To the design office,

We carry post to hill villages where the roads are slow. For this we need a quadcopter delivery drone with a closed cargo box, 100 aircraft a year. We fly them and repair them in our own workshops, so a damaged arm must be exchangeable with hand tools within 30 minutes.

The drone carries 5 kg, in parcels up to 230 x 130 x 100 mm. It lands, and the person who receives the parcel opens the box by hand and slides it out. With the full load it must hover for 20 minutes on one charge, and its full thrust must be at least 1.8 times the loaded weight, for gusts. Our charging points serve 44.4 V lithium packs. One person must be able to change the pack at the pad within three minutes, with no loose fasteners to lose.

Our pads are 1.5 m square, and the aircraft must stay inside that with its rotors turning. Between flights it goes complete through a van door 1.0 m wide and under a shelf at 600 mm. Ready to fly, without a parcel, it may weigh 10.5 kg. Stones of 25 mm must pass under the box.

We fly in heavy rain, in air of up to 40 °C, and at dusk, when people on the ground must see the aircraft's corners lit. The pilot needs a steady picture from the horizon to straight down, and square to either side. On the ground, our staff must be able to cut the power to the drives from outside.

Regards,
Fleet operations

---

**What the loaded hover demands**

1. **Weight.** Adding up the pieces gives about 9.8 kg with battery, and the parachute is still to come. I therefore size for the permitted 10.5 kg, or 15.5 kg loaded: 152 N, or 38 N a rotor. Hover then takes 1,900 W, and in air of 40 °C 4 % more, or 1,980 W. Each rotor is to give 72 N: 288 / 152 = 1.9 times the weight.

2. **Propellers of 636 mm.** Ideal hover power falls as diameter grows. Propellers of 500 mm would need 1.27 times the power, and hover would drop to 16 minutes. With motors on a 1,000 mm diagonal, the discs clear each other by 71 mm and span 1,343 mm.

3. **X layout.** A plus layout would put an arm and a rotor over the nose, in front of the camera. The front motors hang under their arms and the rear ones stand on top. The rear discs then lie 102 mm higher, further from the front rotors' wake in forward flight. That gain is still to be tested.

4. **Battery.** Twelve cells match the chargers. 44.4 V x 19 Ah is 844 Wh. Using 80 % of it at 1,980 W gives 0.34 h; 16 Ah would give 0.29 h, or 17 minutes. The bay lets the pack grow only upward, to 81 mm, so the canopy stands as high over its rear corners as over its front ones.

**Where a wide parcel fits**

5. **Box between splayed legs.** The box is 274 mm wide and the hull about 228 mm at its seam, so upright legs under the hull would run into the box. At 21° of splay they pass its top with 27 mm to spare. The usable room is centred within 5 mm of the rotors' middle, so a parcel in its middle hardly changes the trim.

6. **Hung from the legs.** A box directly under the hull would take the place of camera and radio. Instead, a channel beam of 0.91 mm aluminium crosses between the legs and is clamped to them, so the carbon tubes need no holes there. Rails spread the load over the 0.61 mm roof.

7. **Two legs with skids.** At an assumed 3 g landing each leg takes 228 N, 131 mm out from its socket's end: 30 N m. On a 25 x 23 tube (435 mm³) that is 69 MPa, without counting the beam's help. Foam bumpers carry the skids' ends.

8. **Door.** It drops forward on two hinges and closes with two toggle latches on a soft sponge seal. A grate brings the parcel level with the sill, over the bolt heads. A magnetic contact on the roof tells the flight controller whether the door is shut; it works through the aluminium, so the box needs no hole for it.

**Arms that come off, blades that fold**

9. **Plug-in arms.** A hinge in each arm would add play where 72 N x 0.287 m = 21 N m bends the tube. It isn't needed, because folding the blades alone brings the width down to about 825 mm. A 30 x 28 carbon tube sees 32 MPa (639 mm³) at the mouth of its socket. A collet and two screws hold it.

10. **Frame.** Two 7075 plates lie 40 mm apart. At the sockets' outer screws each arm brings 72 N x 0.369 m = 27 N m, or about 640 N in each plate. The upper plate is in compression, so it is the thicker, 1.52 against 1.21 mm.

11. **Pods.** An aluminium mount and cap clamp the tube. The mount also carries the motor and takes the speed controller's heat. A nylon cover closes the pod and carries no load.

**Turning the rotors and steadying the picture**

12. **Direct drive.** Hover needs 1.1 N m at 3,480 rpm; the motor is rated at 1.2. Full thrust needs 2.1 N m at 4,800 rpm, which is the motor's peak, so there is no reserve above it. A gearbox would add wear. Two 698 bearings carry the shaft. Thrust goes through a hard shim, never through the preload washer, so the two change ends between front and rear motors.

13. **Blade pins.** A 30 g blade, its mass taken at 130 mm, pulls about 1.1 kN at the 5,000 rpm of hot air (0.03 x 0.13 x 524²). A ground 6 mm pin therefore stands in both hub and hub plate, in double shear.

14. **Camera.** Three direct-drive axes give 0.05 N m each. Even 5 mm of imbalance in the 0.135 kg ball needs only 0.007 N m. Four dampers of 0.9 N/mm under 0.28 kg resonate at 18 Hz, against 58 Hz from the rotors in hover.

**Current, signals and rain**

15. Two 8 AWG leads feed a power board, and a 14 AWG pair runs inside each arm for 28 A at peak, or 29 A at the 5,000 rpm that hot air asks for. Two separate 5 V converters feed the flight controller. The arms' leads are plugged in from above, through the empty battery bay.

16. The canopy keeps rain off a hull that is vented and drained below. Slit foam bungs close the arm tubes. Rear pods drain through their covers, front pods through their mounts.

**Making 100 a year**

- Tub and canopy: moulded ASA with 1.2 mm walls, which gives bosses, wells and columns in one piece. Ribs and bosses need draft, and the tub's cross holes are drilled afterwards.
- Panels, pod covers, tray, door, hinges, and the gimbal's arm, yoke and ball: PA12 printed from powder, where undercuts and channels need no tools.
- Plates, box, rails and catches: laser-cut sheet, bent where needed, with inside radii of 1.0 or 1.3 mm.
- Sockets, mounts, motor bases and bells, hubs and clamps: turned or milled aluminium.
- Shafts and blade pins: stainless 420, hardened and ground.
- Bumpers: moulded foam. Bungs and seals: cut foam. Lenses: printed resin. Gimbal plates: routed laminate.
- Bought: carbon tubes, blades, stators, magnet rings, bearings, battery, controllers, radios, camera, gimbal motors, latches, door contact and fasteners.

**Assembly and service**

1. Screw arm sockets, spacers and battery socket to the lower plate; hang power board and flight controller under it; add posts, leg sockets and upper plate.
2. Pin the legs. Raise the tub, then fit tray and panels.
3. Build each motor and pod on its tube, push the arm in and plug its leads from above.
4. Hang radio case and gimbal; fit skids and bumpers.
5. Clamp the finished box and beam to the legs, and plug in the door contact's lead.
6. Fit battery and canopy, and the propellers last.

To change a pack: open four captive quarter-turn studs, unplug the canopy's lead and release two buckles. To change an arm: take out the pack, unplug the arm's leads, remove two screws and loosen the collar.

**Check against the brief**

| Target | Verdict |
|---|---|
| 5 kg payload | Sized for it; frame and box to be load-tested |
| Parcel 230 x 130 x 100 | Met: 258 x 150 x 118 free, inside the door's ribs |
| Opened by hand, parcel slides out | Met on flat ground: no tools; with the door down at 98°, its ribs lie 0.3 mm below the sill. A stone under the door lifts them above it, and the parcel must then be lifted over. On stony ground the need therefore stays open: a sloped face over the ribs must lead the parcel up from the sill, and is still to be drawn |
| 20 min hover | Missed above about 400 m at the full 15.5 kg in air of 40 °C. At sea level 20.4 min is worked out, a thin margin: 0.8 x 19 x 44.4 / 1,980 = 0.34 h; to be tested. At 1,000 m above the sea power grows by another 5 % and the time falls to 19.5 min, so the villages' height must be known before pack and full speed are fixed |
| Thrust 1.8 times weight | 1.9 worked out at 15.5 kg; to be tested, also near the end of a charge, when the pack's voltage is lowest. Air of 40 °C is 8 % thinner and would leave 1.7 at 4,800 rpm, so the speed controllers are set to limit the motors at their peak of 2.1 N m, and at 5,000 rpm. Cool air then holds them to 4,800 rpm, and hot air lets them reach 5,000: 288 x 0.92 x (5,000 / 4,800)² / 152 = 1.9. Hot air at 1,000 m is another 10 % thinner and leaves 1.7, so this limit too waits for the villages' height |
| 44.4 V pack | Met in voltage: 12 x 3.7 V = 44.4 V. Whether the charging points' plug fits the pack's contacts must be asked |
| Pack change in 3 min, nothing loose | Nothing loose: met, though the studs are slotted and need a flat screwdriver; time to be tested |
| Arm change in 30 min | Hand tools only; time to be tested |
| 1.5 m pad | Fits if it lands square to the pad and within 78 mm of its middle: 1,343 mm. Satellite positioning alone strays further, so the receiver takes corrections from a base station, over the data radio; whether it then lands that closely in wind is to be tested |
| 1.0 m door, 600 mm shelf | Met as drawn: about 825 mm folded, about 532 mm high. The parachute must keep within the 68 mm left under the shelf |
| 10.5 kg | Open: about 9.8 kg by estimate, but the parachute and what carries the gimbal forward may use up all 10.5. Whether a parachute for 15.5 kg is light enough must be checked, and the whole weighed |
| 25 mm stones | Met on flat ground: 30 mm under the lowest bolts, and 28 mm with the bumpers squeezed until the skids' tees touch the ground |
| Heavy rain, 40 °C | To be tested |
| Lit corners | Open: each pod has a green light, but it faces outward, so from one side the far corners look dark. If all four must show from everywhere, the lenses must reach round the pods; the buyer is to be asked. Visible distance to be tested |
| Picture from horizon to straight down | Missed at the bottom: the camera tilts 90°, but the door's face lies under the lens axis and the box fills the rear half of the view. The gimbal must move forward until the box leaves it; how far, what carries it past the tub's floor, which ends 60 mm ahead of the lens axis, and the trim are to be worked out |
| Picture to either side | Met: 150° each way; square to the side, a leg and its clamp lie about 20° off the lens axis and the front rotor's disc about 14° above it, so a wide view shows them; steadiness to be tested |
| Drives cut from outside | Met with the rotors at rest, by a tail button; turning rotors need the remote stop. The contact at the box door bars a start while the recipient reaches in under the front rotors; it never stops turning rotors, so a fault in it can't end a flight. Once the door is shut, hands may still be on its latches, so by the flight manual the pilot starts only after seeing the recipient step clear |

What I can't accept yet: losing one rotor ends the flight. Over a village that can kill, so a parachute must open by itself and stop the other rotors. That need is missed: 10.5 - 9.8 = 0.7 kg is left for it and for what carries the gimbal forward, and which parachute holds 15.5 kg, where it sits and what it pulls on are to be worked out. The model below has neither the parachute, nor the gimbal's new place, nor the sloped face over the door's ribs, and all three hold up its release, as do the villages' height and the buyer's answers on the lights and the charging plug. The frame isn't sized for one rotor at full thrust with the skids tied down, so a rotor is tested on its arm alone, unplugged from the aircraft and held in a socket on the stand.

design.py (build123d, millimetres) builds the pieces and their assembly, and ends with product, the parts list, where each made piece names the folder of its shop programs. Its other words: bodies: what moves as one, the first standing still; joins: how the copies of a body hold; joints: a tree, each at 0 in the pose drawn; stops: copies that meet at the end of a range; cables: drawn only; order: each copy with the way it comes from, and how far; show: about six seconds of the product at work; carries: the load of its use; yearly: how many are made in a year; spec: the ratings, loads, sizes and flows of such a product; drives: what moves each axis; tools: tool points with their payload; balances: it walks, flies, swims or balances. Part 1 of 5:

FILE: design.py
"""Parcel quadcopter CT-HV-5D-4: X layout, 1,000 mm motor diagonal, 5 kg in a box between the legs. The nose points to +x."""

import math
from functools import cache

from build123d import *


# ---------------------------------------------------------------- layout
ARM_Z = 427  # plane of the arm tubes
ARM_R = 500
ARMS = [(-45, True), (45, True), (135, False), (-135, False)]  # heading, motor hangs: front right, front left, rear left, rear right
PROP_ANGLES = [33, 3, 16, 47]
CLEAR = {2: 2.4, 2.5: 2.9, 3: 3.4, 4: 4.5}  # clearance holes, ISO 273
TAP_DRILL = {2.5: 2.05, 3: 2.5, 4: 3.3}
LEAD_IN = 0.4
INSERT_D, INSERT_L = 4, 6  # heat-set insert M3
PIN_SEAT_D = 3.3  # printed hole that a 3 mm dowel is bonded in

# ---------------------------------------------------------------- frame
LOWER_T, UPPER_T = 1.21, 1.52  # the upper plate is the arms' compression flange
FRAME_GAP = 40
FRAME_Z = ARM_Z - FRAME_GAP / 2  # top of the lower plate
LOWER_Z = FRAME_Z - LOWER_T  # its underside, and the hull's seam
UPPER_Z = ARM_Z + FRAME_GAP / 2  # underside of the upper plate
DECK_Z = UPPER_Z + UPPER_T
PLATE_INSET, PLATE_CORNER = 2.5, 6  # from the hull's outside at the seam
SPACER_D, SPACER_THREAD, SPACER_DRILL = 6.35, 9, 12
END_SPACER, STRAP_SPACER = (148, 34), (45, 74)
CABLE_SLOT_R, CABLE_SLOT = 122, (26, 15)  # under each arm socket
HAND_WINDOWS = [(-48, 0, 82, 112), (-75, 0, 50, 54)]  # x, y, length, width: a hand reaches the power board's sockets from the battery bay
LOWER_WINDOWS = [(62, 0, 54, 64), (128, 0, 44, 44), (14.5, 0, 19, 64), (-142, 0, 16, 44)] + [
    (x, side * y, length, width) for x, y, length, width in ((48, 51, 80, 22), (124, 43, 28, 24), (-124, 43, 28, 24)) for side in (-1, 1)]
SIDE_WINDOW_AT, SIDE_WINDOW = (45, 92), (36, 24)  # four in each plate
WINDOW_R = 6

# ---------------------------------------------------------------- hull and canopy
FACET_ANGLE = 52  # of the four corner facets' normals from x
HULL_WALL, HULL_CORNER, DRAFT = 1.2, 5, 0.7
FLOOR_Z, BAND_TOP = 349, 451
# height; distance from the middle to nose, tail, side, front facet and rear facet
BAND_ROWS = [(LOWER_Z, 161, 161, 114, 142, 142), (BAND_TOP, 163.5, 163.5, 121, 146, 146)]
TUB_ROWS = [(FLOOR_Z, 147, 146, 96, 128, 127), (379, 148, 156, 106, 130, 137), BAND_ROWS[0]]
BAND_FLANGE, BOSS_D, PANEL_GAP = 7, 9, 0.3  # the flange seats the canopy's seal
RIB_W, RIB_H, RIB_PITCH, RIB_Z = 1.7, 1.5, 8, 352
SIDE_RIBS, SIDE_RIB_X = 6, 58  # in each of four rows
FACET_RIBS, FACET_RIB_SHIFT = 9, 45  # middle of the row, along the facet from its normal
VENT_W, VENT_Z, LEG_SLOT_Y = 3.4, (360, 394), 94.5
NOSE_RELIEF = [(36, 415), (27, 379), (26, 352)]  # half width, height
FAIRING = [(-111.5, 420, 2), (-102, 387, 16)]  # cone over each leg: y, z, radius
TUB_COLUMN, COLUMN_D = (100, 48), 8
FLOOR_RIBS_X, FLOOR_RIB_W, FLOOR_RIB_H = (-100, 10, 100), 1, 5
FLOOR_PAD_D, FLOOR_PAD_H, DRAINS, DRAIN_D = 11, 1.2, [(-15, 38), (25, -38)], 3  # pads under the hanger screws, drains between the ribs
GROMMET_HOLE, GROMMET_BORE, GROMMET_D, GROMMET_LIP, GROMMET_T = 12, 8, 15, 2, 1.5
BUTTON_Y, BUTTON_D, BUTTON_HOLE, BUTTON_L = 28, 12, 12.3, 20  # arming button in the tail
SEAL_T, SEAL_SET = 4, 2.7  # foam, free and squeezed
CANOPY_Z = BAND_TOP + 1.3
CANOPY_RIM = (165, 165, 124, 148, 148)
CANOPY_SHOULDER, CANOPY_LEAN, CANOPY_WALL = 459, 29, 1.2
SEAL_RIB_INSET, SEAL_RIB_W = 2, 0.9
CROWN_Y = (0, 55, 110, 135)
CROWN_ROWS = [  # x; height of the canopy's top at each of CROWN_Y
    (-170, 460, 457, 441, 430), (-127.5, 493, 487, 464, 449), (-85, 516, 506, 484, 470), (-42.5, 531, 518, 496, 483), (0, 536, 521, 500, 488),
    (42.5, 531, 518, 496, 483), (85, 516, 506, 484, 470), (127.5, 493, 487, 464, 449), (170, 459, 457, 446, 437)]
SADDLE_R, SADDLE_Z = 50, 516  # scoop across the crown
WELL_D, WELL_Z, WELL_FLOOR = 64, 516.5, 1.6
STUD_SEATS = [(x, side * y, z) for x, y, z in ((-138, 52, 462), (135, 58, 469)) for side in (-1, 1)]  # tail and nose differ, so that the canopy seats one way only
CANOPY_BOSS, STUD_WELL_D, STUD_BOSS_D, STUD_BOSS_LIP = 2, 7.4, 11, 1.5
STUD_D, STUD_L, STUD_HEAD, STUD_NECK, STUD_NECK_D, STUD_GROOVE_D = 4, 15, (7, 1.8), (-11, -12.2), 3.2, 3.3  # push to lock, a quarter turn to open
RECEPTACLE_D, RECEPTACLE_L, RECEPTACLE_T, LEAF_SPRING_W, LEAF_HOOK = 7, 4, 0.3, 2.6, 0.7
SEALING_WASHER, RETAINER = (4.1, 6.8, 0.5), (3.4, 5.6, 0.5)
GNSS_D, GNSS_H = 61, 11
GNSS_PCD, GNSS_BOSS_D, GNSS_LEAD, GNSS_LEAD_D = 42, 7, (-20, 0), 8
GASKET_T, GASKET_SET, GASKET_BORE = 2, 1.4, 52  # foam under the antenna
GNSS_Z = WELL_Z + GASKET_SET

# ---------------------------------------------------------------- arm root
TUBE_D, TUBE_BORE = 30, 28
TUBE_FROM, TUBE_TO = 146, ARM_R - 42  # radii
SOCKET_R = 173  # radius of the shoulder
SOCKET_W, SOCKET_L, SOCKET_BORE = 37, 65, 30.06
SOCKET_ROUND_D, SOCKET_ROUND_L, SOCKET_CORNER_D = 44, 21, 52
PRONG_L, PRONG_W, PRONG_T, SOCKET_RELIEF_D = 35, 10.5, 6, 34  # four prongs between the plates
SOCKET_SEAT = -17  # inner end of the bore that fits the tube
SOCKET_POCKET, SOCKET_POCKET_D = (-9, -2), 35  # lightens the socket between the two lands that bear
SOCKET_HOLES_R, SOCKET_HOLE_Y = (114, 131), 13
THREAD_D, THREAD_PITCH, THREAD_END, THREAD_RELIEF, RELIEF_D = 36, 1.5, 21, 3, 33.8  # M36 x 1.5
COLLET_D, COLLET_TIP_D, COLLET_END, COLLET_CONE = 33.6, 32, 40, 5
COLLET_SLIT, COLLET_SLIT_L = 1.2, 16
PIN_R, PIN_DROP = 160, 10  # screws that pin the tube
COLLAR_D, COLLAR_L, COLLAR_GAP, COLLAR_EDGE, COLLAR_MOUTH = 41, 45, 1, 2.5, 30.6
COLLAR_THREAD_L, COLLAR_CORE, COLLAR_RELIEF_L, COLLAR_RELIEF_D = 19, 34.4, 11, 37
FLUTES, FLUTE_D, FLUTE_DEPTH = 24, 7.938, 0.8
PLUG_BORE, PLUG_LIP, PLUG_RIB, HOOP_BORE, HOOP_W = 25.8, 1.5, 7, 21.5, 2
ROOT_PLUG_L, ROOT_HOOPS, POD_PLUG_L = 69, (54, 60, 66), 54  # each plug runs on under its clamp
BUNG_D, BUNG_T, BUNG_SLIT = 26.8, 4, 0.5
LANE_Y, LANE_Z, POD_LANE_Y, POD_LANE_Z, POD_POWER_Z = 4.2, 3, 7, 5.5, 1  # where the leads lie in the socket and in the bung

# ---------------------------------------------------------------- pod: x outward from the motor's axis, z from the tube's axis toward the motor
POD_START, POD_BODY, POD_END = -96, -43, 25
POD_W, SLEEVE_R, EAR_H, SPLIT = 45, 17, 6, 0.2
CLAMP_X, CLAMP_Y, CLAMP_SEAT, CLAMP_WELL_D, CAP_END = (-88, -72, -56), 19, 6, 5.9, -48
SCALLOP_R, RIB_TIP_R = 3.3, 1.8
SIDE_PANEL, SIDE_PANEL_DEPTH = (-16, 13), 1
BLEND_X, BLEND_R = -54, 26  # the sleeve's back sweeps up to the motor
SEAT_Z, MOUNT_FLOOR = SLEEVE_R, 2
POCKET_X, POCKET_W, POCKET_NECK, POCKET_STEP = (-34, 23), 40, 29, 14
LUG_Z, LUG_L, LUG_Y = 10, 8, 17.4  # carry the speed controller
COVER_SCREWS, COVER_THREAD, COVER_DRILL = [(19.5, 18.3), (-38.5, 19)], 7.5, 9
POD_PIN_X = -64
LEAD_HOLE_X, LEAD_HOLE_D, LEAD_BUSH_BORE = -27, 9, 7.4
PIN_SEAT, ESC_EAR = 0.4, 2
POD_DRAIN_X, POD_DRAIN_D = 24, 2.5  # in the rear covers
MOUNT_DRAIN_X, MOUNT_DRAIN_D = -22, 2  # at the pocket's floor, which is the low point of the front pods
COVER_ROWS = [(POD_BODY, 45, 34, 16.5), (-34, 45, 34, 9), (13, 45, 34, 9), (20, 45, 52, 20), (39, 40, 52, 19)]  # x, width, height, corner
COVER_WALL, COVER_FLARE = 1.5, 28
LENS_L, LENS_W, LENS_Z, LENS_X, LENS_TIP = 28, 12, -5, 36, 41.5
LIGHT_X, LIGHT_L, LIGHT_W, LIGHT_LEAD_Z, BOARD_T = 29.5, 37, 18, -9, 1.6
ESC_X, ESC_W, ESC_H, ESC_TOP, PAD_T, PAD_HOLE = (-22, 22), 28, 12.6, 12.6, 3, 16
PHASE_X, PHASE_Z, PHASE_PITCH, PHASE_PLUG_D = (-8, 10), -8, 5.5, 4.5  # three bullet sockets on the controller's open side

# ---------------------------------------------------------------- motor: z from the face on which it is mounted
MOTOR_D = 74
BASE_FLOOR, BASE_RIM, BASE_WALL, BASE_EDGE = 1.5, 6.5, 1.5, 2.5
BASE_PILOT_D, BASE_PILOT_L, BASE_HUB_D = 22, 1.8, 26
MOTOR_PCD, BASE_LOBE_D = 32, 9  # four M4
BASE_VENT, BASE_VENTS_AT = (26.5, 11, 55), (76, 180, 284)  # radius, width, angle; none lies over the light
STATOR_D, STATOR_H, STATOR_Z, STATOR_BORE, SLOTS = 67, 13, 8, 22, 24
WINDING_R, WINDING_RISE, TOOTH_W = (22, 32), 2.7, 2.4
BEARING_BORE, BEARING_D, BEARING_W, BEARING_LAND = 8, 19, 6, 11.5  # 698, stainless and sealed
BEARING_FOOT, BEARING_TOP, BEARING_SEAT_D, BEARING_SHOULDER_D = -1.3, 21, 18.99, 17
AIR_GAP, POLES, MAGNET_W = 0.35, 28, 5.5
RING_Z, RING_H, RING_BORE = 7, 16, 71.4
BELL_TOP, BELL_WEB, BELL_EDGE, BELL_SPIGOT = 27, 2, 3, 1.7
BELL_HUB_D, BELL_HUB_Z, BELL_ROOM_D = 28, 22, 67.6
BELL_VENTS, BELL_VENT = 6, (24.5, 13, 18)
SHAFT_D, SHAFT_HEAD_D, SHAFT_HEAD_H, SHAFT_END, SHAFT_BORE = 7.99, 10, 2, -3.5, 5  # g5: it slides in the inner rings
BELL_BORE, SHAFT_SEAT_D = 8.5, 8.54  # reamed, and ground for the press
PRELOAD_WASHER = (8.1, 11.5, 0.5)  # a wave washer as fitted, and the thrust shim at the other end of the bearings
BEARING_FACE = BEARING_TOP - PRELOAD_WASHER[2]  # the upper bearing lies one washer below the bell
CLIP_T, CLIP_GROOVE_D, CLIP_GROOVE_W = 0.8, 7.6, 0.9  # DIN 471
CLIP_Z = BEARING_FOOT - PRELOAD_WASHER[2]
CLIP_GROOVE_Z = CLIP_Z - CLIP_T  # the flank that the clip bears on

# ---------------------------------------------------------------- propeller
PROP_PCD, BLADE_PIVOT = 21, 24
HUB_W, HUB_T, HUB_BAR, HUB_PLATE_T = 22, 4, 21, 2.28
ROOT_T, ROOT_R, ROOT_L, WASHER_T, WASHER_D = 5.5, 11.5, 13, 0.5, 20
WAVE_WASHER = (6.4, 12, 0.5)  # sets the blade's folding friction; as fitted
HUB_GAP = ROOT_T + 2 * WASHER_T + WAVE_WASHER[2]
HUB_TOP = HUB_T + HUB_GAP + HUB_PLATE_T
PIVOT_D, PIVOT_JOURNAL_D, PIVOT_SEAT_D, BLADE_BORE = 6, 5.98, 6.025, 6.02  # reamed holes; the pin where it slides and where it is pressed; the blade's bush
PIVOT_HEAD, PIVOT_SINK, PIVOT_THREAD, PIVOT_DRILL = (8.5, 1.1), (9, 1.2), 7.5, 9.5
HUB_Z = SEAT_Z + BELL_TOP
BLADE_Z = HUB_Z + HUB_T + WASHER_T + ROOT_T / 2
BLADE_ROWS = [  # radius, chord, pitch angle, thickness, rise, sweep back, camber in per cent
    (33, 20, 0, 4.8, 0, -3, 0), (42, 23, 5, 4.6, 0, -2, 0), (53, 33, 13, 4.2, 0, 0, 2), (68, 45, 17, 3.9, 1, 0, 3), (90, 52, 16, 3.6, 2.5, 0, 4),
    (120, 52, 14, 3.3, 4, 0, 4), (155, 48, 11.5, 3, 5, 0, 4), (190, 43, 9.5, 2.7, 5.5, 0, 4), (225, 38, 8, 2.4, 5.5, 0.5, 4), (257, 33, 7, 2.1, 5, 1, 4),
    (283, 27, 6.5, 1.9, 3.5, 2, 4), (303, 21, 6, 1.6, 2, 4, 3), (313, 15, 6, 1.4, 0.7, 6, 2), (318, 9, 6, 1.3, 0, 8, 1)]
AIRFOIL = [(0, 0), (0.05, 0.55), (0.14, 0.87), (0.3, 1), (0.5, 0.87), (0.75, 0.48), (1, 0)]  # along the chord, share of the thickness
PITCH_AXIS, BLADE_EDGE = 0.35, 0.8

# ---------------------------------------------------------------- landing gear
TRACK, SPLAY, BUMPER_D = 478, 21, 36
LEG_D, LEG_BORE, LEG_L, LEG_TOP = 25, 23, 396, 7
SKID_D, SKID_BORE, SKID_L, SKID_Z = 20, 18, 350, BUMPER_D / 2
LEG_Y = TRACK / 2 - (LOWER_Z - SKID_Z) * math.tan(math.radians(SPLAY))  # where the leg's axis meets the lower plate
LEG_REACH = (LOWER_Z - SKID_Z) / math.cos(math.radians(SPLAY))
SLEEVE_D, SLEEVE_L, SLEEVE_BORE = 29, 50, 25.1
FLANGE_L, FLANGE_W, FLANGE_T, FLANGE_CORNER, FLANGE_SHOULDER = 48, 30, 5, 5, 13
LEG_BOLT, LEG_PIN = (19.5, 10), 22
POST_T, POST_Y, POST_BAR, POST_SIDE = 7, (-111.5, -75), 6.5, 6
BAND_SCREW_Z = 420
TEE_L, TEE_SKID_D, TEE_LEG_D, TEE_H, TEE_WEB, TEE_SPLIT = 88, 26, 30, 50, 6, 0.2
TEE_CROSS, TEE_WING, TEE_SEAT = (0, 38), (19.5, 17.5), 14.5
BUMPER_L, BUMPER_END, BUMPER_GROOVES, BUMPER_GROOVE, BUMPER_BORE = 43, 5, (-10, -23), 1.2, 19

# ---------------------------------------------------------------- parcel box and its beam
BOX_REAR, BOX_FRONT, BOX_W, BOX_Z, BOX_TOP = -84, 82, 274, 38, 172
BOX_T, BOX_BEND, BOX_LIP, BOX_MOUTH = 0.61, 1, 13, 8
RIVET_D, RIVET_HOLE, RIVET_EDGE = 3, 3.1, 7
ROOF_RIVETS_X, BACK_RIVETS_Z, FLOOR_RIVETS_Y = (-68, 0, 66), (66, 150), (-60, 60)
DOOR_T, DOOR_CORNER, DOOR_INSET, DOOR_RIM_W, DOOR_RIM_H = 1.5, 5, 1, 1.2, 1.5
DOOR_RIB_W, DOOR_RIB_H, DOOR_STILE_Y = 1.1, 14, 93
DOOR_FRAME = [(77, 48.5), (85, 58.5), (126, 58.5), (126, 159.5)]  # y, z of its ribs, which step over the hinges' nuts
DOOR_RAMP, DOOR_TIE_W = [(BOX_Z, 6.8), (90, DOOR_RIB_H)], 2.2  # z, height of the ribs: with the door down they lie below the sill
GRATE_X, GRATE_SLATS, GRATE_PITCH, SLAT_W, GRATE_TIE = (-78, 80), 7, 32, 1.2, (2, 5)  # carries the parcel level with the sill
DOOR_X = BOX_FRONT + SEAL_SET
DOOR_FACE = DOOR_X + DOOR_T
HINGE_Y, HINGE_W, HINGE_L, LEAF_T, KNUCKLE_D, KNUCKLE_L = 99, 30, 40, 3, 6.6, 40
HINGE_OFFSET = LEAF_T + 0.5
HINGE_X, HINGE_Z = DOOR_FACE + HINGE_OFFSET, BOX_Z - HINGE_OFFSET
DOOR_LEAF_HOLES = [(-10, 16), (10, 16), (0, 32)]
DOOR_SETTING = 1.4  # slots under the screw heads: the door's height sets the latches' draw
BOX_LEAF_HOLES, NUT_SINK, NUT_ROOM_D = [(-24, -9), (-24, 9)], 1.2, 8.6
HINGE_PIN_D, HINGE_PLAY = 3, 0.3
RAIL_Y, RAIL_W, RAIL_T, RAIL_X = 103, 12, 3.04, (-76, 80)
RAIL_RIVET_X, CATCH_RIVETS_X, HANGER_X, HANGER_L = -68, (56, 69), 17, 25
BRACKET_T, BEAM_T, BRACKET_BEND = 1.21, 0.91, 1.3  # sheet of the catches; of the beam
BEAM_W, BEAM_H, BEAM_L, BEAM_WEB_L = 48, 24, 323, 308
BEAM_Z = BOX_TOP + RAIL_T + HANGER_L  # underside of the web
CLAMP_DROP, CLAMP_H, CLAMP_W, CLAMP_WALL, CLAMP_EAR = 226, 20, 62, 2.5, 5  # along the leg from its top
CLAMP_BOLT, SADDLE_L, SADDLE_ARM, SADDLE_BOLT = (26, 5.3), 22, 6, 17
SADDLE_HOLE, SADDLE_HOLE_D = (17, 9), 7  # lightens it
LATCH_TAIL, LATCH_REACH, LATCH_W, LATCH_T, LATCH_WIRE = 44, 22, 20, 1, 2
LATCH_PIVOT, LATCH_HOLES = 6.6, (-10, -26)
BAIL_PIVOT, BAIL_KNEE, BAIL_HOOK = (-6, 7.8), (13, 6), -4  # shut, the bail pulls 1.3 mm past centre, down and against the box
GRIP_L, GRIP_WALL = 10.5, 0.7  # thumb cap on the lever
CATCH_W, CATCH_FROM, CATCH_LIP = 12, 49, 6
CATCH_Z = BOX_TOP + RAIL_T
LATCH_Z = CATCH_Z + BRACKET_T + LATCH_WIRE - LATCH_REACH
CATCH_X = DOOR_FACE + BAIL_HOOK + BRACKET_BEND  # inside of the lip
DOOR_SENSOR, DOOR_SENSOR_X, DOOR_SENSOR_Y, DOOR_MAGNET_Z = (12, 23, 6), 73, 30, 164  # magnetic contact on the roof; its magnet, of the same size, on the door

# ---------------------------------------------------------------- gimbal: from the middle of the ball
BALL_X, BALL_Z, BALL_R, BALL_FLAT, BALL_WALL = 87, 245, 42.5, 36, 1.6
YAW_X, YAW_Z = -17, 66  # the yaw motor's mounting face
ROLL_X, PITCH_Y = -66.5, 36.6  # the other two motors' mounting faces
GM_D, GM_H, GM_PCD, GM_BORE, GM_FACE = 30, 15, 19, 6, 3.5  # gimbal motor
GM_GRIP, GM_HEAD = 3, 4.4  # under its M2 screws, and their counterbore
YAW_CUP_D, YAW_FLOOR, YAW_ARM_W, YAW_ARM_R, YAW_ARM_X = 38, 6, 15, (30, 40), -35
YAW_STOP_R, YAW_LUG = 23, (5, 5, 4)  # a lug on the cup meets a nut under the plate
BARREL_D, BARREL_BORE, BARREL_FROM, BARREL_CAP = 36, 32, -76, 3
PRY_NOTCH = (6, 1.2)
TAB_W, TAB_T, TAB_L, BARB, BARB_Z = 5, 0.8, 6.3, 0.55, -4.5  # the cap snaps in
YOKE_R, YOKE_H, YOKE_Y, YOKE_GAP, CHANNEL_W = 48.5, 36, 44.5, 0.8, 3.4
WINDOW_D, WINDOW_X, WINDOW_T, WINDOW_MOUTH = 30, 34, 1.5, 36
CAMERA_X, CAMERA_W, CAMERA_LENS_D, CAMERA_EAR = (-22, 27), 33, 24, 21.5
BALL_SCREWS, BALL_SEAT = [(18, 23), (18, -23), (-30, 0)], 3
IDLER_BORE, IDLER_D, IDLER_W, IDLER_LAND, IDLER_PIN_L = 3, 7, 3, 4.3, 12  # 683
IDLER_JOURNAL_D, IDLER_JOURNAL_L = 2.98, 4.5  # the pin's end slides in the inner ring
IDLER_BUSH_D, IDLER_BUSH_L, IDLER_SEAT_D, IDLER_SHOULDER_D = 10, 4.2, 7.02, 6
PITCH_RANGE, OVERTRAVEL = (-90, 25), 5
PITCH_STOP_R, PITCH_STOP_L, PITCH_GROOVE_W, PITCH_GROOVE_H = 12, 10, 3.8, 2  # a dowel in the yoke, and its groove in the ball
DAMPER_D, DAMPER_H, DAMPER_STUD, DAMPER_AT, GIMBAL_PLATE, PLATE_T = 12.6, 14, 7, 27, 66, 2
DAMPER_END_D, DAMPER_THREAD, DAMPER_WALL, PILOT_DAMPER_WALL = 7, 5.5, 0.8, 0.5  # hollow balls
GIMBAL_HANGER = (18, 40)
GIMBAL_TOP = BALL_Z + YAW_Z + 2 * PLATE_T + DAMPER_H
GIMBAL_BOARD = (34, 44, 9)

# ---------------------------------------------------------------- radio case and antennas
CASE_X, CASE_W, CASE_Z, CASE_TOP, CASE_LAP, LID_T = (-163, -42), 140, 280, 334, 15, 1.21
CASE_HANGERS_X, CASE_HANGER_Y, CASE_LEAD_X = (-118, -62), 40, -111
CASE_SCREWS_X, CASE_SCREW_Z = (-143, -62), 325
RADIO_X, RADIO, RADIO_SCREW_X = -90, (70, 48, 16), 28
RANGER_AT, RANGER, RANGER_SCREW_X, RANGER_LEAD_X = (-137, -46), (26, 20, 19), 9, -62
SMA_HOLE, SMA_D, SMA_PITCH, SMA_L, SMA_TAIL, SMA_GRIP = 6.5, 6.35, 0.706, 11, 6, 5  # SMA bulkhead jack, 1/4-36
WHIPS = [(-97, -1, 4), (-54, 1, 19)]  # x, side, lean
WHIP_Z, WHIP = 309, (18, 160, 11, 42, 7)  # elbow's reach, length, diameter and length of the root, diameter of the rod
STUB_AT, STUB_WALL, PAD_D, STUB = (-30, 112.5, 389), 1.5, 17, (5, 100, 12, 60, 11)

# ---------------------------------------------------------------- battery and electronics
BATTERY, BATTERY_VOLTS, MOTOR_PEAK_AMPS = (216, 116, 81), 44.4, 29
TRAY_T, TRAY_WALL, TRAY_H, TRAY_RIM, TRAY_PLAY, TRAY_BAR_X, TRAY_SEAT = 4, 1.5, 7, 8, 0.5, 62, 1.2
GUIDE_L, GUIDE_FLARE, GUIDE_MOUTH, BAY_PLAY = 14, 3.5, 8, 0.3  # the tray's corners rise through the upper plate and open out above it
BATTERY_Z = FRAME_Z + TRAY_T
INLET_X, INLET, INLET_SCREW_Y, INLET_PINS, INLET_CUP = -121, (16, 32, 18), 21, 8, 7
CONTACT_D, CONTACT_L, CONTACT_LEAD_IN = 7, 12, 1.5
STRAP_W, STRAP_T, STRAP_FOOT, STRAP_WASHER, BUCKLE = 20, 1.2, 82, (3.2, 7, 0.5), (24, 30, 7)
POWER_X, POWER_BOARD, POWER_HOLES, POWER_DROP = -48, (104, 80), (47, 35), 40
PAD_Z = LOWER_Z - POWER_DROP  # the board's part side, which faces up to the hand window
POWER_Z = PAD_Z - BOARD_T
# sockets, in the board's own x and y
BATTERY_PADS, MOTOR_SOCKET, MOTOR_PINS, SIGNAL_SOCKET = (-40, INLET_PINS), (30, 33.5), 7.2, (12, 34.5)
ARM_CORNERS = [(1, -1), (1, 1), (-1, 1), (-1, -1)]
PILOT_SOCKET, GIMBAL_SOCKET, RADIO_SOCKET, BUTTON_SOCKET = (47, 0), (0, 34.5), (-46.5, 22), (0, -34.5)
PILOT_X, PILOT, PILOT_HOLES = 62, (80, 44, 17), (33, 16)  # flight controller
RECEIVER_X, RECEIVER = 28, (30, 22, 7)
BEACON_X, BEACON = 122, (24, 30, 8)  # in the plastic nose, which lets its signal out
PORT_X, PORT_D, PORT_HOLE, PORT_H, PORT_TAIL = 130, 8, 8.3, 20, 8  # where the canopy's lead unplugs
POWER_WIRE, MOTOR_WIRE, LEAD, THIN_LEAD, FINE_LEAD, COAX = 6.5, 3.4, 2.6, 2, 1.4, 1.8  # 8 AWG, 14 AWG, three multi-core leads, RG178
BEND_RATIO = 4  # bend radius of a cable, in diameters

# ================================================================ helpers
UP, DOWN = (0, 0, 1), (0, 0, -1)
ON = (Align.CENTER, Align.CENTER, Align.MIN)
UNDER = (Align.CENTER, Align.CENTER, Align.MAX)
SUB = Mode.SUBTRACT
BOTH = (-1, 1)
FAR = 400  # longer than any cut


def four(x, y):
    return [(i * x, j * y) for i in BOTH for j in BOTH]


def ring_of(d, count, start=0):
    return [(d / 2 * math.cos(a := math.radians(start + 360 * k / count)), d / 2 * math.sin(a)) for k in range(count)]


def facing(point, way=UP):
    """A place whose +z is that way: a screw there has its head on that side."""
    return Plane(point, z_dir=way).location


def block(x0, x1, y0, y1, z0, z1, mode=Mode.ADD):
    with Locations(((x0 + x1) / 2, (y0 + y1) / 2, (z0 + z1) / 2)):
        Box(abs(x1 - x0), abs(y1 - y0), abs(z1 - z0), mode=mode)


def bosses(places, d, length, mode=Mode.ADD):
    """Round bosses that run from each place along its -z."""
    with Locations(*places):
        Cylinder(d / 2, length, align=UNDER, mode=mode)


def bores(places, d, depth):
    bosses(places, d, depth, SUB)


def through(points, d):
    with Locations(*points):
        Cylinder(d / 2, 3 * FAR, mode=SUB)


def half_section(*points, plane=Plane.XZ):
    with BuildSketch(plane) as section:
        Polygon(*points, align=None)
    return section.sketch


def bent_section(plane, thickness, radius, *middle):
    """Sheet along a line of right-angled corners, bent to that inside radius."""
    with BuildSketch(plane) as section:
        with BuildLine():
            FilletPolyline(*middle, radius=radius + thickness / 2)
        trace(line_width=thickness)
    return section.sketch


def kidneys(vent, headings):
    radius, width, angle = vent
    with BuildSketch() as windows:
        for heading in headings:
            SlotArc(CenterArc((0, 0), radius, heading - angle / 2, angle, mode=Mode.PRIVATE), width)
    return windows.sketch


def octagon(z, nose, tail, side, front, rear, inset=0, corner=HULL_CORNER):
    """The plan of hull and canopy at one height."""
    c, s = math.cos(math.radians(FACET_ANGLE)), math.sin(math.radians(FACET_ANGLE))
    nose, tail, side, front, rear = (v - inset for v in (nose, tail, side, front, rear))
    left = [(nose, (front - c * nose) / s), ((front - s * side) / c, side), ((s * side - rear) / c, side), (-tail, (rear - c * tail) / s)]
    with BuildSketch(Plane.XY.offset(z)) as plan:
        Polygon(*left, *[(x, -y) for x, y in left[::-1]], align=None)
        fillet(plan.vertices(), corner)
    return plan.sketch


def faceted(rows, inset=0):
    with BuildPart() as body:
        loft([octagon(*row, inset=inset) for row in rows], ruled=True)
    return body.part


# ================================================================ places
ROOTS = [Rot(0, 0, heading) * Pos(SOCKET_R, 0, ARM_Z) for heading, _ in ARMS]
PODS = [Rot(0, 0, heading) * Pos(ARM_R, 0, ARM_Z) * Rot(180 * hangs, 0, 0) for heading, hangs in ARMS]
MOTORS = [pod * Pos(0, 0, SEAT_Z) for pod in PODS]
ROTORS = [motor * Rot(0, 0, (heading - angle) * (1 if hangs else -1)) for motor, (heading, hangs), angle in zip(MOTORS, ARMS, PROP_ANGLES)]
HUBS = [rotor * Pos(0, 0, BELL_TOP) for rotor in ROTORS]
BLADES = [[Pos((pod * Pos(0, 0, BLADE_Z)).position) * Rot(0, 0, angle + half) * Pos(BLADE_PIVOT, 0, 0) for half in (0, 180)] for pod, angle in zip(PODS, PROP_ANGLES)]
SIDES = [Rot(0, 0, 0), Rot(0, 0, 180)]  # right, left
LEGS = [side * Pos(0, -LEG_Y, LOWER_Z) * Rot(-SPLAY, 0, 0) for side in SIDES]
FEET = [leg * Pos(0, 0, -LEG_REACH) for leg in LEGS]
CLAMPS = [leg * Pos(0, 0, -CLAMP_DROP) for leg in LEGS]
HINGES = [Pos(HINGE_X, side * HINGE_Y, HINGE_Z) for side in BOTH]
LATCHES = [Plane((DOOR_FACE, side * RAIL_Y, LATCH_Z), x_dir=UP, z_dir=(1, 0, 0)).location for side in BOTH]
BALL = Pos(BALL_X, 0, BALL_Z)
YAW_MOTOR = Plane((YAW_X, 0, YAW_Z), x_dir=(1, 0, 0), z_dir=DOWN).location
ROLL_MOTOR = Plane((ROLL_X, 0, 0), x_dir=DOWN, z_dir=(1, 0, 0)).location
PITCH_MOTOR = Plane((0, PITCH_Y, 0), x_dir=(1, 0, 0), z_dir=(0, -1, 0)).location
BARREL = Plane((BARREL_FROM, 0, 0), x_dir=DOWN, z_dir=(-1, 0, 0)).location
GIMBAL_X = BALL_X + YAW_X
POWER = Pos(POWER_X, 0, POWER_Z)
SEATS = [Pos(seat) for seat in STUD_SEATS]
LIGHT = Plane((LIGHT_X, 0, SEAT_Z - SPLIT - LIGHT_L / 2), x_dir=UP, z_dir=(1, 0, 0)).location
TAIL_EDGES = [Vector(-tail, BUTTON_Y, z) for z, _, tail, *_ in TUB_ROWS[1:]]  # foot and top of the tail's upper facet
BUTTON = facing((TAIL_EDGES[0] + TAIL_EDGES[1]) / 2, (TAIL_EDGES[1] - TAIL_EDGES[0]).cross(Vector(0, 1, 0)))
STUB_JACKS = [Plane((STUB_AT[0], side * STUB_AT[1], STUB_AT[2]), x_dir=DOWN, z_dir=(0, side, 0)).location * Rot(0, 1, 0) for side in BOTH]  # on a drafted seat
WHIP_JACKS = [Plane((x, side * CASE_W / 2, WHIP_Z), x_dir=Vector(DOWN).rotate(Axis.Y, lean), z_dir=(0, side, 0)).location for x, side, lean in WHIPS]

# hole patterns that two pieces share
SOCKET_HOLES = [tuple(Vector(r, side * SOCKET_HOLE_Y).rotate(Axis.Z, heading))[:2] for heading, _ in ARMS for r in SOCKET_HOLES_R for side in BOTH]
LEG_HOLES = [(x, side * LEG_Y + y) for side in BOTH for x, y in four(*LEG_BOLT)]
FRAME_SPACERS = four(*END_SPACER) + four(*STRAP_SPACER)
POWER_SPACERS = [(POWER_X + x, y) for x, y in four(*POWER_HOLES)]
PILOT_DAMPERS = [(PILOT_X + x, y) for x, y in four(*PILOT_HOLES)]
INLET_HOLES = [(INLET_X, side * INLET_SCREW_Y) for side in BOTH]
GIMBAL_HANGERS = [(GIMBAL_X + x, y) for x, y in four(*GIMBAL_HANGER)]
GIMBAL_DAMPERS = [(GIMBAL_X + x, y) for x, y in four(DAMPER_AT, DAMPER_AT)]
CASE_HANGERS = [(x, side * CASE_HANGER_Y) for x in CASE_HANGERS_X for side in BOTH]
RADIO_HOLES = [(RADIO_X + side * RADIO_SCREW_X, 0) for side in BOTH]
RANGER_HOLES = [(RANGER_AT[0] + side * RANGER_SCREW_X, RANGER_AT[1]) for side in BOTH]
GNSS_HOLES = ring_of(GNSS_PCD, 3)
CLAMP_HOLES = [(x, side * CLAMP_Y) for x in CLAMP_X for side in BOTH]
COVER_HOLES = [(x, side * y) for x, y in COVER_SCREWS for side in BOTH]
MOUNT_DRAINS = [facing((MOUNT_DRAIN_X, side * POD_W / 2, SEAT_Z - MOUNT_FLOOR - MOUNT_DRAIN_D / 2 - 0.1), (0, side, 0)) for side in BOTH]
ESC_HOLES = [(0, side * LUG_Y) for side in BOTH]
MOTOR_HOLES = ring_of(MOTOR_PCD, 4, 45)
PROP_HOLES = ring_of(PROP_PCD, 4, 45)
BLADE_HOLES = [(side * BLADE_PIVOT, 0) for side in (1, -1)]
BUNG_HOLES = [(-POD_LANE_Y, POD_POWER_Z, MOTOR_WIRE), (POD_LANE_Y, POD_POWER_Z, MOTOR_WIRE), (POD_LANE_Y, POD_LANE_Z, THIN_LEAD), (-POD_LANE_Y, -POD_LANE_Z, THIN_LEAD)]
GM_HOLES = ring_of(GM_PCD, 3)
BOX_HANGERS = four(HANGER_X, RAIL_Y)
BOX_LEAF_BOLTS = [(HINGE_X + x, side * HINGE_Y + y) for side in BOTH for x, y in BOX_LEAF_HOLES]
DOOR_LEAF_BOLTS = [(side * HINGE_Y + y, HINGE_Z + z) for side in BOTH for y, z in DOOR_LEAF_HOLES]
LATCH_RIVETS = [(side * RAIL_Y, LATCH_Z + z) for side in BOTH for z in LATCH_HOLES]
ROOF_RIVETS = [(x, side * (BOX_W / 2 - RIVET_EDGE)) for side in BOTH for x in ROOF_RIVETS_X]
BACK_RIVETS = [(side * (BOX_W / 2 - RIVET_EDGE), z) for side in BOTH for z in BACK_RIVETS_Z] + [(y, BOX_Z + RIVET_EDGE) for y in FLOOR_RIVETS_Y]
RAIL_RIVETS = [(RAIL_RIVET_X, side * RAIL_Y) for side in BOTH]
CATCH_RIVETS = [(x, side * RAIL_Y) for side in BOTH for x in CATCH_RIVETS_X]
CASE_SCREWS = [facing((x, side * CASE_W / 2, CASE_SCREW_Z), (0, side, 0)) for side in BOTH for x in CASE_SCREWS_X]
SADDLE_SCREWS = [clamp * facing((side * BEAM_W / 2, SADDLE_BOLT, 0), (side, 0, 0)) for clamp in CLAMPS for side in BOTH]
BAND_SCREW_Y = BAND_ROWS[0][3] + 2.5
BAND_SCREWS = [facing((x * LEG_BOLT[0], y * BAND_SCREW_Y, BAND_SCREW_Z), (0, y, 0)) for x, y in four(1, 1)]
PIN_HOLES = [facing((PIN_R - SOCKET_R, side * SOCKET_W / 2, -PIN_DROP), (0, side, 0)) for side in BOTH]


def heads(points, z, way=UP):
    return [facing((x, y, z), way) for x, y in points]


def within(frames, places):
    return [frame * place for frame in frames for place in places]


def stator_screws(motor, grip=GM_GRIP):
    return within([motor], heads(GM_HOLES, -grip, DOWN))


def rotor_screws(motor):
    return within([motor], heads(GM_HOLES, GM_H + GM_GRIP))


# ================================================================ frame
def plate_outline():
    with BuildSketch() as plan:
        add(octagon(0, *BAND_ROWS[0][1:], inset=PLATE_INSET, corner=PLATE_CORNER))
        with Locations(*four(*SIDE_WINDOW_AT)):
            RectangleRounded(*SIDE_WINDOW, WINDOW_R, mode=SUB)
    return plan.sketch


@cache
def make_lower_plate():
    with BuildPart() as plate:
        with BuildSketch():
            add(plate_outline())
            for x, y, length, width in HAND_WINDOWS + LOWER_WINDOWS:
                with Locations((x, y)):
                    RectangleRounded(length, width, WINDOW_R, mode=SUB)
            with PolarLocations(CABLE_SLOT_R, 4, 45):
                RectangleRounded(*CABLE_SLOT, WINDOW_R, mode=SUB)
            with Locations((INLET_X, 0)):
                RectangleRounded(INLET[0] - 4, INLET[1] - 4, 4, mode=SUB)
        extrude(amount=LOWER_T)
        through(SOCKET_HOLES + LEG_HOLES, CLEAR[4])
        through(FRAME_SPACERS + POWER_SPACERS + PILOT_DAMPERS + INLET_HOLES + four(*TUB_COLUMN), CLEAR[3])
    return plate.part


@cache
def make_upper_plate():
    """Nose and tail are left whole: they are the struts between the left and the right arms."""
    play = 2 * (TRAY_PLAY + TRAY_WALL + BAY_PLAY)
    with BuildPart() as plate:
        with BuildSketch():
            add(plate_outline())
            with BuildSketch(mode=SUB) as bay:  # the battery drops through
                RectangleRounded(BATTERY[0] + play, BATTERY[1] + play, WINDOW_R)
                with Locations((INLET_X + 2, 0)):
                    Rectangle(INLET[0] + 10, INLET[1] + 8)
                fillet([v for v in bay.vertices() if abs(v.Y) < INLET[1]], WINDOW_R)
        extrude(amount=UPPER_T)
        through(SOCKET_HOLES + LEG_HOLES, CLEAR[4])
        through(FRAME_SPACERS, CLEAR[3])
        through([(PORT_X, 0)], PORT_HOLE)
    return plate.part


@cache
def make_frame_spacer():
    with BuildPart() as spacer:
        Cylinder(SPACER_D / 2, FRAME_GAP, align=ON)
        chamfer(spacer.edges().filter_by(GeomType.CIRCLE), LEAD_IN)
        ends = [facing((0, 0, FRAME_GAP)), facing((0, 0, 0), DOWN)]
        bores(ends, TAP_DRILL[3], SPACER_DRILL)
        bores(ends, 3, SPACER_THREAD)
    return spacer.part


def post_window():
    with BuildSketch() as window:
        with Locations(((POST_Y[0] + POST_Y[1] + POST_SIDE - 3) / 2 + LEG_Y, FRAME_GAP / 2)):
            RectangleRounded(POST_Y[1] - POST_Y[0] - POST_SIDE - 3, FRAME_GAP - 2 * POST_BAR, 3.3)
    return window.sketch


@cache
def make_leg_post():
    """Lies flat: x across the aircraft from the leg's axis, y up from the lower plate."""
    with BuildPart() as post:
        block(POST_Y[0] + LEG_Y, POST_Y[1] + LEG_Y, 0, FRAME_GAP, -POST_T / 2, POST_T / 2)
        extrude(post_window(), amount=POST_T, both=True, mode=SUB)
        bores([facing((side * LEG_BOLT[1], y, 0), (0, way, 0)) for side in BOTH for y, way in ((0, -1), (FRAME_GAP, 1))], 4, POST_BAR + 4)
        bores([facing((POST_Y[0] + LEG_Y, BAND_SCREW_Z - FRAME_Z, 0), (-1, 0, 0))], 3, POST_SIDE + 2)
    return post.part


# ================================================================ hull and canopy
def nose_relief():
    with BuildSketch(Plane.YZ.offset(100)) as relief:
        Polygon(*NOSE_RELIEF[::-1], *[(-y, z) for y, z in NOSE_RELIEF], align=None)
    return relief.sketch


def tapered(places, d, length, mode=Mode.ADD):
    """Drafted bosses or core pins: d at each place, growing along its -z."""
    with Locations(*places):
        Cone(d / 2 + length * math.tan(math.radians(DRAFT)), d / 2, length, align=UNDER, mode=mode)


def drafted(length, width, height, way=1, mode=Mode.ADD):
    """A rib or slot that stands on each place and narrows upward, or with way -1 widens."""
    step = way * height * math.tan(math.radians(DRAFT))
    Wedge(length, height, width, step, step, length - step, width - step, rotation=(90, 0, 0), align=(Align.CENTER, Align.MIN, Align.CENTER), mode=mode)


def over(z):
    return Solid.make_box(FAR, FAR, FAR, Plane((-FAR / 2, -FAR / 2, z)))


@cache
def hull_band():
    """The upper hull, with a notch for each arm. Its four panels part over the notches."""
    (_, *seam), (_, *top) = BAND_ROWS
    with BuildPart() as band:
        add(faceted(BAND_ROWS))
        add(faceted(BAND_ROWS, -RIB_H) & extrude(nose_relief(), amount=100, dir=(1, 0, 0), mode=Mode.PRIVATE))
        with BuildPart(mode=Mode.PRIVATE) as fairing:  # closes the tub's slot over the leg
            (y0, z0, r0), (y1, z1, r1) = FAIRING
            for y, z, r in FAIRING:
                with BuildSketch(Plane((0, y, z))):
                    Circle(r)
            loft()
            block(-SLEEVE_D / 2, SLEEVE_D / 2, -FAR, HULL_WALL - seam[2], z1, z0, Mode.INTERSECT)
            bores([LEGS[0]], SLEEVE_D + 0.6, 80)
        with Locations(*SIDES):
            add(fairing.part)
        add(faceted(BAND_ROWS, HULL_WALL) - over(DECK_Z), mode=SUB)
        extrude(octagon(DECK_Z - 1, *top, inset=BAND_FLANGE), amount=10, mode=SUB)
        with BuildSketch(Plane.XY.offset(DECK_Z)):  # lugs that lie on the upper plate
            for i, j in four(1, 1):
                Polygon((i * 128, j * 56), (i * 128, j * 80), (i * 160, j * 54), (i * 160, j * 28), (i * 143, j * 28), align=None)
        extrude(amount=BAND_TOP - DECK_Z, dir=UP)
        for seat in SEATS:
            bosses([seat], STUD_BOSS_D, seat.position.Z - DECK_Z)
        bosses(BAND_SCREWS, BOSS_D, BAND_SCREW_Y + POST_Y[0])
        bores(BAND_SCREWS, CLEAR[3], 10)
        bores([screw * Pos(0, 0, 3) for screw in BAND_SCREWS], BOSS_D - 2, 3)
        bores(SEATS, RETAINER[1] + 0.6, STUD_BOSS_LIP)
        bores([seat * Pos(0, 0, -STUD_BOSS_LIP) for seat in SEATS], RECEPTACLE_D + 0.2, FRAME_GAP / 2)
        through(four(*END_SPACER), CLEAR[3])
        with Locations(*[root * Pos(-SOCKET_L / 2, 0, FRAME_GAP / 2 + 0.3) for root in ROOTS]):
            Box(SOCKET_L, SOCKET_W + 0.6, 2 * FRAME_GAP, align=UNDER, mode=SUB)
    return band.part


def hull_panel(heading):
    """The quarter of the band between two arms."""
    with BuildPart() as panel:
        add(hull_band())
        with Locations(Rot(0, 0, heading - 45) * Pos(PANEL_GAP / 2, PANEL_GAP / 2, FLOOR_Z)):
            Box(FAR, FAR, FAR, align=Align.MIN, mode=Mode.INTERSECT)
    return panel.part


@cache
def make_nose_panel():
    return hull_panel(0)


@cache
def make_side_panel():
    return hull_panel(-90)


@cache
def make_tail_panel():
    return hull_panel(180)

def jack_pad(jack, d, depth):
    """A flat seat on the leaning wall, open upward for the mould."""
    with BuildSketch(Plane(jack).offset(-depth)) as seat:
        with BuildLine():
            foot = CenterArc((0, 0), d / 2, -85, 170)
            Polyline(foot @ 1, foot @ 1 + (foot % 1) * 20, foot @ 0 - (foot % 0) * 20, foot @ 0)
        make_face()
    return extrude(seat.sketch, amount=-10, mode=Mode.PRIVATE) - over(LOWER_Z)


@cache
def tub_outside():
    """The ribs run out into the wall under the seam."""
    with BuildPart(mode=Mode.PRIVATE) as ribs:
        with Locations(*heads(four(SIDE_RIB_X, 105), RIB_Z)), GridLocations(RIB_PITCH, 0, SIDE_RIBS, 1):
            drafted(RIB_W, 30, LOWER_Z - RIB_Z, -1)
        facets = [Rot(0, 0, j * (90 - i * (90 - FACET_ANGLE))) * Pos(136, -i * j * FACET_RIB_SHIFT, RIB_Z) for i, j in four(1, 1)]
        with Locations(*facets), GridLocations(0, RIB_PITCH, 1, FACET_RIBS):
            drafted(26, RIB_W, LOWER_Z - RIB_Z, -1)
        add(loft([octagon(z, *TUB_ROWS[-1][1:], inset=inset) for z, inset in ((FLOOR_Z, 1.2), (LOWER_Z, 0.2))], mode=Mode.PRIVATE), mode=Mode.INTERSECT)
        extrude(nose_relief(), amount=100, dir=(1, 0, 0))
    with BuildPart() as outside:
        add(faceted(TUB_ROWS))
        add(faceted(TUB_ROWS, -RIB_H) & ribs.part)
        add([jack_pad(jack, PAD_D, 0) for jack in STUB_JACKS])
    return outside.part


def tub_vents():
    with BuildPart(mode=Mode.PRIVATE) as vents:
        with Locations(*[(-SIDE_RIB_X, side * 105, VENT_Z[0]) for side in BOTH]), GridLocations(RIB_PITCH, 0, SIDE_RIBS - 1, 1):
            drafted(VENT_W, 30, VENT_Z[1] - VENT_Z[0])
    return vents.part


def column_cores():
    with BuildPart(mode=Mode.PRIVATE) as cores:
        tapered(heads(four(*TUB_COLUMN), LOWER_Z - INSERT_L - 1), COLUMN_D - 2 * HULL_WALL, LOWER_Z - INSERT_L - 1 - FLOOR_Z)
    return cores.part


@cache
def tub_moulding():
    inside = FLOOR_Z + HULL_WALL
    with BuildPart() as tub:
        add(tub_outside())
        add(faceted(TUB_ROWS, HULL_WALL) & over(inside), mode=SUB)
        add([jack_pad(jack, PAD_D - 2 * STUB_WALL, STUB_WALL) for jack in STUB_JACKS], mode=SUB)
        with Locations(*[(x, 0, inside) for x in FLOOR_RIBS_X]):
            drafted(FLOOR_RIB_W, 140, FLOOR_RIB_H)
        with Locations(*[(0, side * TUB_COLUMN[1], inside) for side in BOTH]):
            drafted(270, FLOOR_RIB_W, FLOOR_RIB_H)
        tapered(heads(four(*TUB_COLUMN), LOWER_Z), COLUMN_D, LOWER_Z - inside)
        add(column_cores(), mode=SUB)
        through(four(*TUB_COLUMN), INSERT_D)
        add(tub_vents(), mode=SUB)
        with Locations(*[(0, side * (LEG_SLOT_Y + 15), FLOOR_Z) for side in BOTH]):  # slots for the legs
            drafted(SLEEVE_D + 0.4, 30, LOWER_Z - FLOOR_Z, -1, SUB)
        bosses(heads(GIMBAL_HANGERS + CASE_HANGERS, inside + FLOOR_PAD_H), FLOOR_PAD_D, FLOOR_PAD_H)
        through(GIMBAL_HANGERS + CASE_HANGERS, CLEAR[3])
        through(DRAINS, DRAIN_D)
        through([(GIMBAL_X, 0), (CASE_LEAD_X, 0)], GROMMET_HOLE)
    return tub.part


@cache
def make_hull_tub():
    """The lower hull, with columns that meet the lower plate. It is vented and drained, not sealed: the canopy keeps the rain off."""
    with BuildPart() as tub:
        add(tub_moulding())
        bores([BUTTON * Pos(0, 0, 1)], BUTTON_HOLE, 4)
        bores([jack * Pos(0, 0, 1) for jack in STUB_JACKS], SMA_HOLE, 4)
    return tub.part


def crown(drop):
    """All that lies under the canopy's curved top, lowered by drop."""
    with BuildPart() as body:
        for x, *heights in CROWN_ROWS:
            half = [(y, z - drop) for y, z in zip(CROWN_Y, heights)]
            with BuildSketch(Plane.YZ.offset(x)):
                with BuildLine():
                    arch = Spline(*[(-y, z) for y, z in half[:0:-1]], *half)
                    Polyline(arch @ 1, (CROWN_Y[-1], LOWER_Z), (-CROWN_Y[-1], LOWER_Z), arch @ 0)
                make_face()
        loft()
    return body.part


def canopy_body(wall):
    """The canopy's outside, or with a wall the room in it: leaning facets under the crown, less the saddle and the wells of antenna and studs."""
    lean, rise, draft = math.radians(CANOPY_LEAN), 85, 0.2
    steps = [(CANOPY_Z, wall), (CANOPY_SHOULDER - wall / 4, wall + draft), (CANOPY_SHOULDER + rise, wall / math.cos(lean) + rise * math.tan(lean))]
    with BuildPart() as body:
        loft([octagon(z, *CANOPY_RIM, inset=inset, corner=3) for z, inset in steps], ruled=True)
        add(crown(1.15 * wall), mode=Mode.INTERSECT)
        with Locations((0, 0, SADDLE_Z + SADDLE_R)):
            Cylinder(SADDLE_R + wall, FAR, rotation=(90, 0, 0), mode=SUB)
        tapered([facing((0, 0, WELL_Z - WELL_FLOOR * bool(wall)), DOWN)], WELL_D + 2 * wall, 50, SUB)
        tapered([seat * facing((0, 0, CANOPY_BOSS * (not wall)), DOWN) for seat in SEATS], STUD_WELL_D + 2 * wall, 50, SUB)
        if not wall:  # the antenna seats on these, with its gasket squeezed
            bosses(heads(GNSS_HOLES, GNSS_Z), GNSS_BOSS_D, GASKET_SET)
    return body.part


@cache
def canopy_room():
    """A rib inside the rim presses on the seal."""
    with BuildPart(mode=Mode.PRIVATE) as rib:
        for inset, way, mode in ((SEAL_RIB_INSET, -1, Mode.ADD), (SEAL_RIB_INSET + SEAL_RIB_W, 1, SUB)):
            loft([octagon(BAND_TOP + SEAL_SET + z, *BAND_ROWS[1][1:], inset=inset + way * z * math.tan(math.radians(DRAFT)), corner=3) for z in (0, 30)], mode=mode)
    with BuildPart() as room:
        add(canopy_body(CANOPY_WALL))
        add(rib.part, mode=SUB)
    return room.part


@cache
def make_canopy():
    """It lifts off for a change of battery, after a quarter turn of four captive studs."""
    with BuildPart() as canopy:
        add(canopy_body(0))
        add(canopy_room(), mode=SUB)
        through(SEATS, CLEAR[STUD_D])
        through(GNSS_HOLES, CLEAR[3])
        through([GNSS_LEAD], GNSS_LEAD_D)
    return canopy.part


@cache
def make_canopy_seal():
    with BuildPart() as seal:
        extrude(octagon(0, *BAND_ROWS[1][1:]), amount=SEAL_T)
        extrude(octagon(0, *BAND_ROWS[1][1:], inset=BAND_FLANGE - 2), amount=SEAL_T, mode=SUB)
    return seal.part


STUD_Z = CANOPY_BOSS + SEALING_WASHER[2]  # the underside of a stud's head, over its seat


@cache
def make_canopy_stud():
    """Its barbs snap under the hooks of the receptacle's two leaves; a quarter turn brings its flats to them"""
    (head_d, head_h), (neck, barb), groove = STUD_HEAD, STUD_NECK, -STUD_Z - RETAINER[2] - 0.2
    with BuildPart() as stud:
        revolve(about_z([(-STUD_L, 0), (-STUD_L, 1.6), (barb - 0.4, STUD_D), (barb, STUD_D), (barb, STUD_NECK_D), (neck, STUD_NECK_D), (neck, STUD_D), (groove, STUD_D), (groove, STUD_GROOVE_D),
                         (-STUD_Z - 0.1, STUD_GROOVE_D), (-STUD_Z - 0.1, STUD_D), (0, STUD_D), (0, head_d), (head_h / 2, head_d), (head_h, head_d - 2), (head_h, 0)]), Axis.Z)
        for side in BOTH:
            block(-FAR, FAR, side * STUD_NECK_D / 2.2, side * FAR, -FAR, neck, SUB)
        block(-FAR, FAR, -0.6, 0.6, head_h - 1, FAR, SUB)
    return stud.part


@cache
def make_receptacle():
    """A drawn cup with two leaves; z = 0 is its mouth"""
    t, catch, leaf = RECEPTACLE_T, STUD_Z + STUD_BOSS_LIP + STUD_NECK[1], STUD_D / 2 + 0.15
    with BuildPart() as receptacle:
        revolve(about_z([(0, 2 * leaf), (0, RECEPTACLE_D), (-RECEPTACLE_L, RECEPTACLE_D), (-RECEPTACLE_L, RECEPTACLE_D - 2 * t), (-t, RECEPTACLE_D - 2 * t), (-t, 2 * leaf)]), Axis.Z)
        for side in BOTH:
            hook = [(leaf + t, 0), (leaf + t, catch), (STUD_NECK_D / 2 + 0.05, catch), (STUD_NECK_D / 2 + 0.05, catch + t), (leaf, catch + LEAF_HOOK), (leaf, 0)]
            extrude(half_section(*[(side * x, z) for x, z in hook]), amount=LEAF_SPRING_W / 2, both=True)
    return receptacle.part


@cache
def make_antenna_gasket():
    with BuildPart() as gasket:
        Cylinder(GNSS_D / 2 - 0.5, GASKET_T, align=ON)
        through([(0, 0)], GASKET_BORE)
    return gasket.part


# ================================================================ arm root: x outward from the socket's shoulder
SOCKET_PROFILE = [  # x, diameter
    (-SOCKET_ROUND_L, SOCKET_ROUND_D), (0, SOCKET_ROUND_D), (0, RELIEF_D), (THREAD_RELIEF, RELIEF_D), (THREAD_RELIEF, THREAD_D), (THREAD_END - 1.2, THREAD_D),
    (THREAD_END, COLLET_D), (COLLET_END - COLLET_CONE, COLLET_D), (COLLET_END, COLLET_TIP_D)]
SOCKET_INSIDE = [
    (COLLET_END, SOCKET_BORE + 0.6), (COLLET_END - 0.3, SOCKET_BORE), (SOCKET_SEAT, SOCKET_BORE), (SOCKET_SEAT - 2, SOCKET_RELIEF_D), (-SOCKET_L, SOCKET_RELIEF_D)]


def about_x(points):
    return half_section(*[(x, d / 2) for x, d in points], plane=Plane.XY)


def about_z(points):
    return half_section(*[(d / 2, z) for z, d in points])


@cache
def make_arm_socket():
    with BuildPart() as socket:
        revolve(about_x([(-SOCKET_L, SOCKET_CORNER_D), (-SOCKET_ROUND_L, SOCKET_CORNER_D), *SOCKET_PROFILE, *SOCKET_INSIDE]), Axis.X)
        block(-SOCKET_L, COLLET_END, -SOCKET_W / 2, SOCKET_W / 2, -FRAME_GAP / 2, FRAME_GAP / 2, Mode.INTERSECT)
        bores([facing((SOCKET_POCKET[1], 0, 0), (1, 0, 0))], SOCKET_POCKET_D, SOCKET_POCKET[1] - SOCKET_POCKET[0])
        with Locations((-SOCKET_L, 0, 0)):  # a cross slot leaves four prongs, and a way for the cables
            Box(2 * PRONG_L, FAR, FRAME_GAP - 2 * PRONG_T, mode=SUB)
            Box(2 * PRONG_L, SOCKET_W - 2 * PRONG_W, FAR, mode=SUB)
        with Locations((COLLET_END, 0, 0)):
            Box(2 * COLLET_SLIT_L, FAR, COLLET_SLIT, mode=SUB)
            Box(2 * COLLET_SLIT_L, COLLET_SLIT, FAR, mode=SUB)
        through([(r - SOCKET_R, side * SOCKET_HOLE_Y) for r in SOCKET_HOLES_R for side in BOTH], 4)
        bores([hole * Pos(0, 0, 1) for hole in PIN_HOLES], 4, SOCKET_W / 2)
    return socket.part


COLLET_SLOPE = (COLLET_D - COLLET_TIP_D) / COLLET_CONE
COLLAR_CONE = COLLET_END - COLLET_CONE - COLLAR_GAP - (COLLAR_CORE - COLLET_D) / COLLET_SLOPE  # where its cone begins
COLLAR_CONE_END = COLLAR_CONE + (COLLAR_CORE - COLLAR_MOUTH) / COLLET_SLOPE
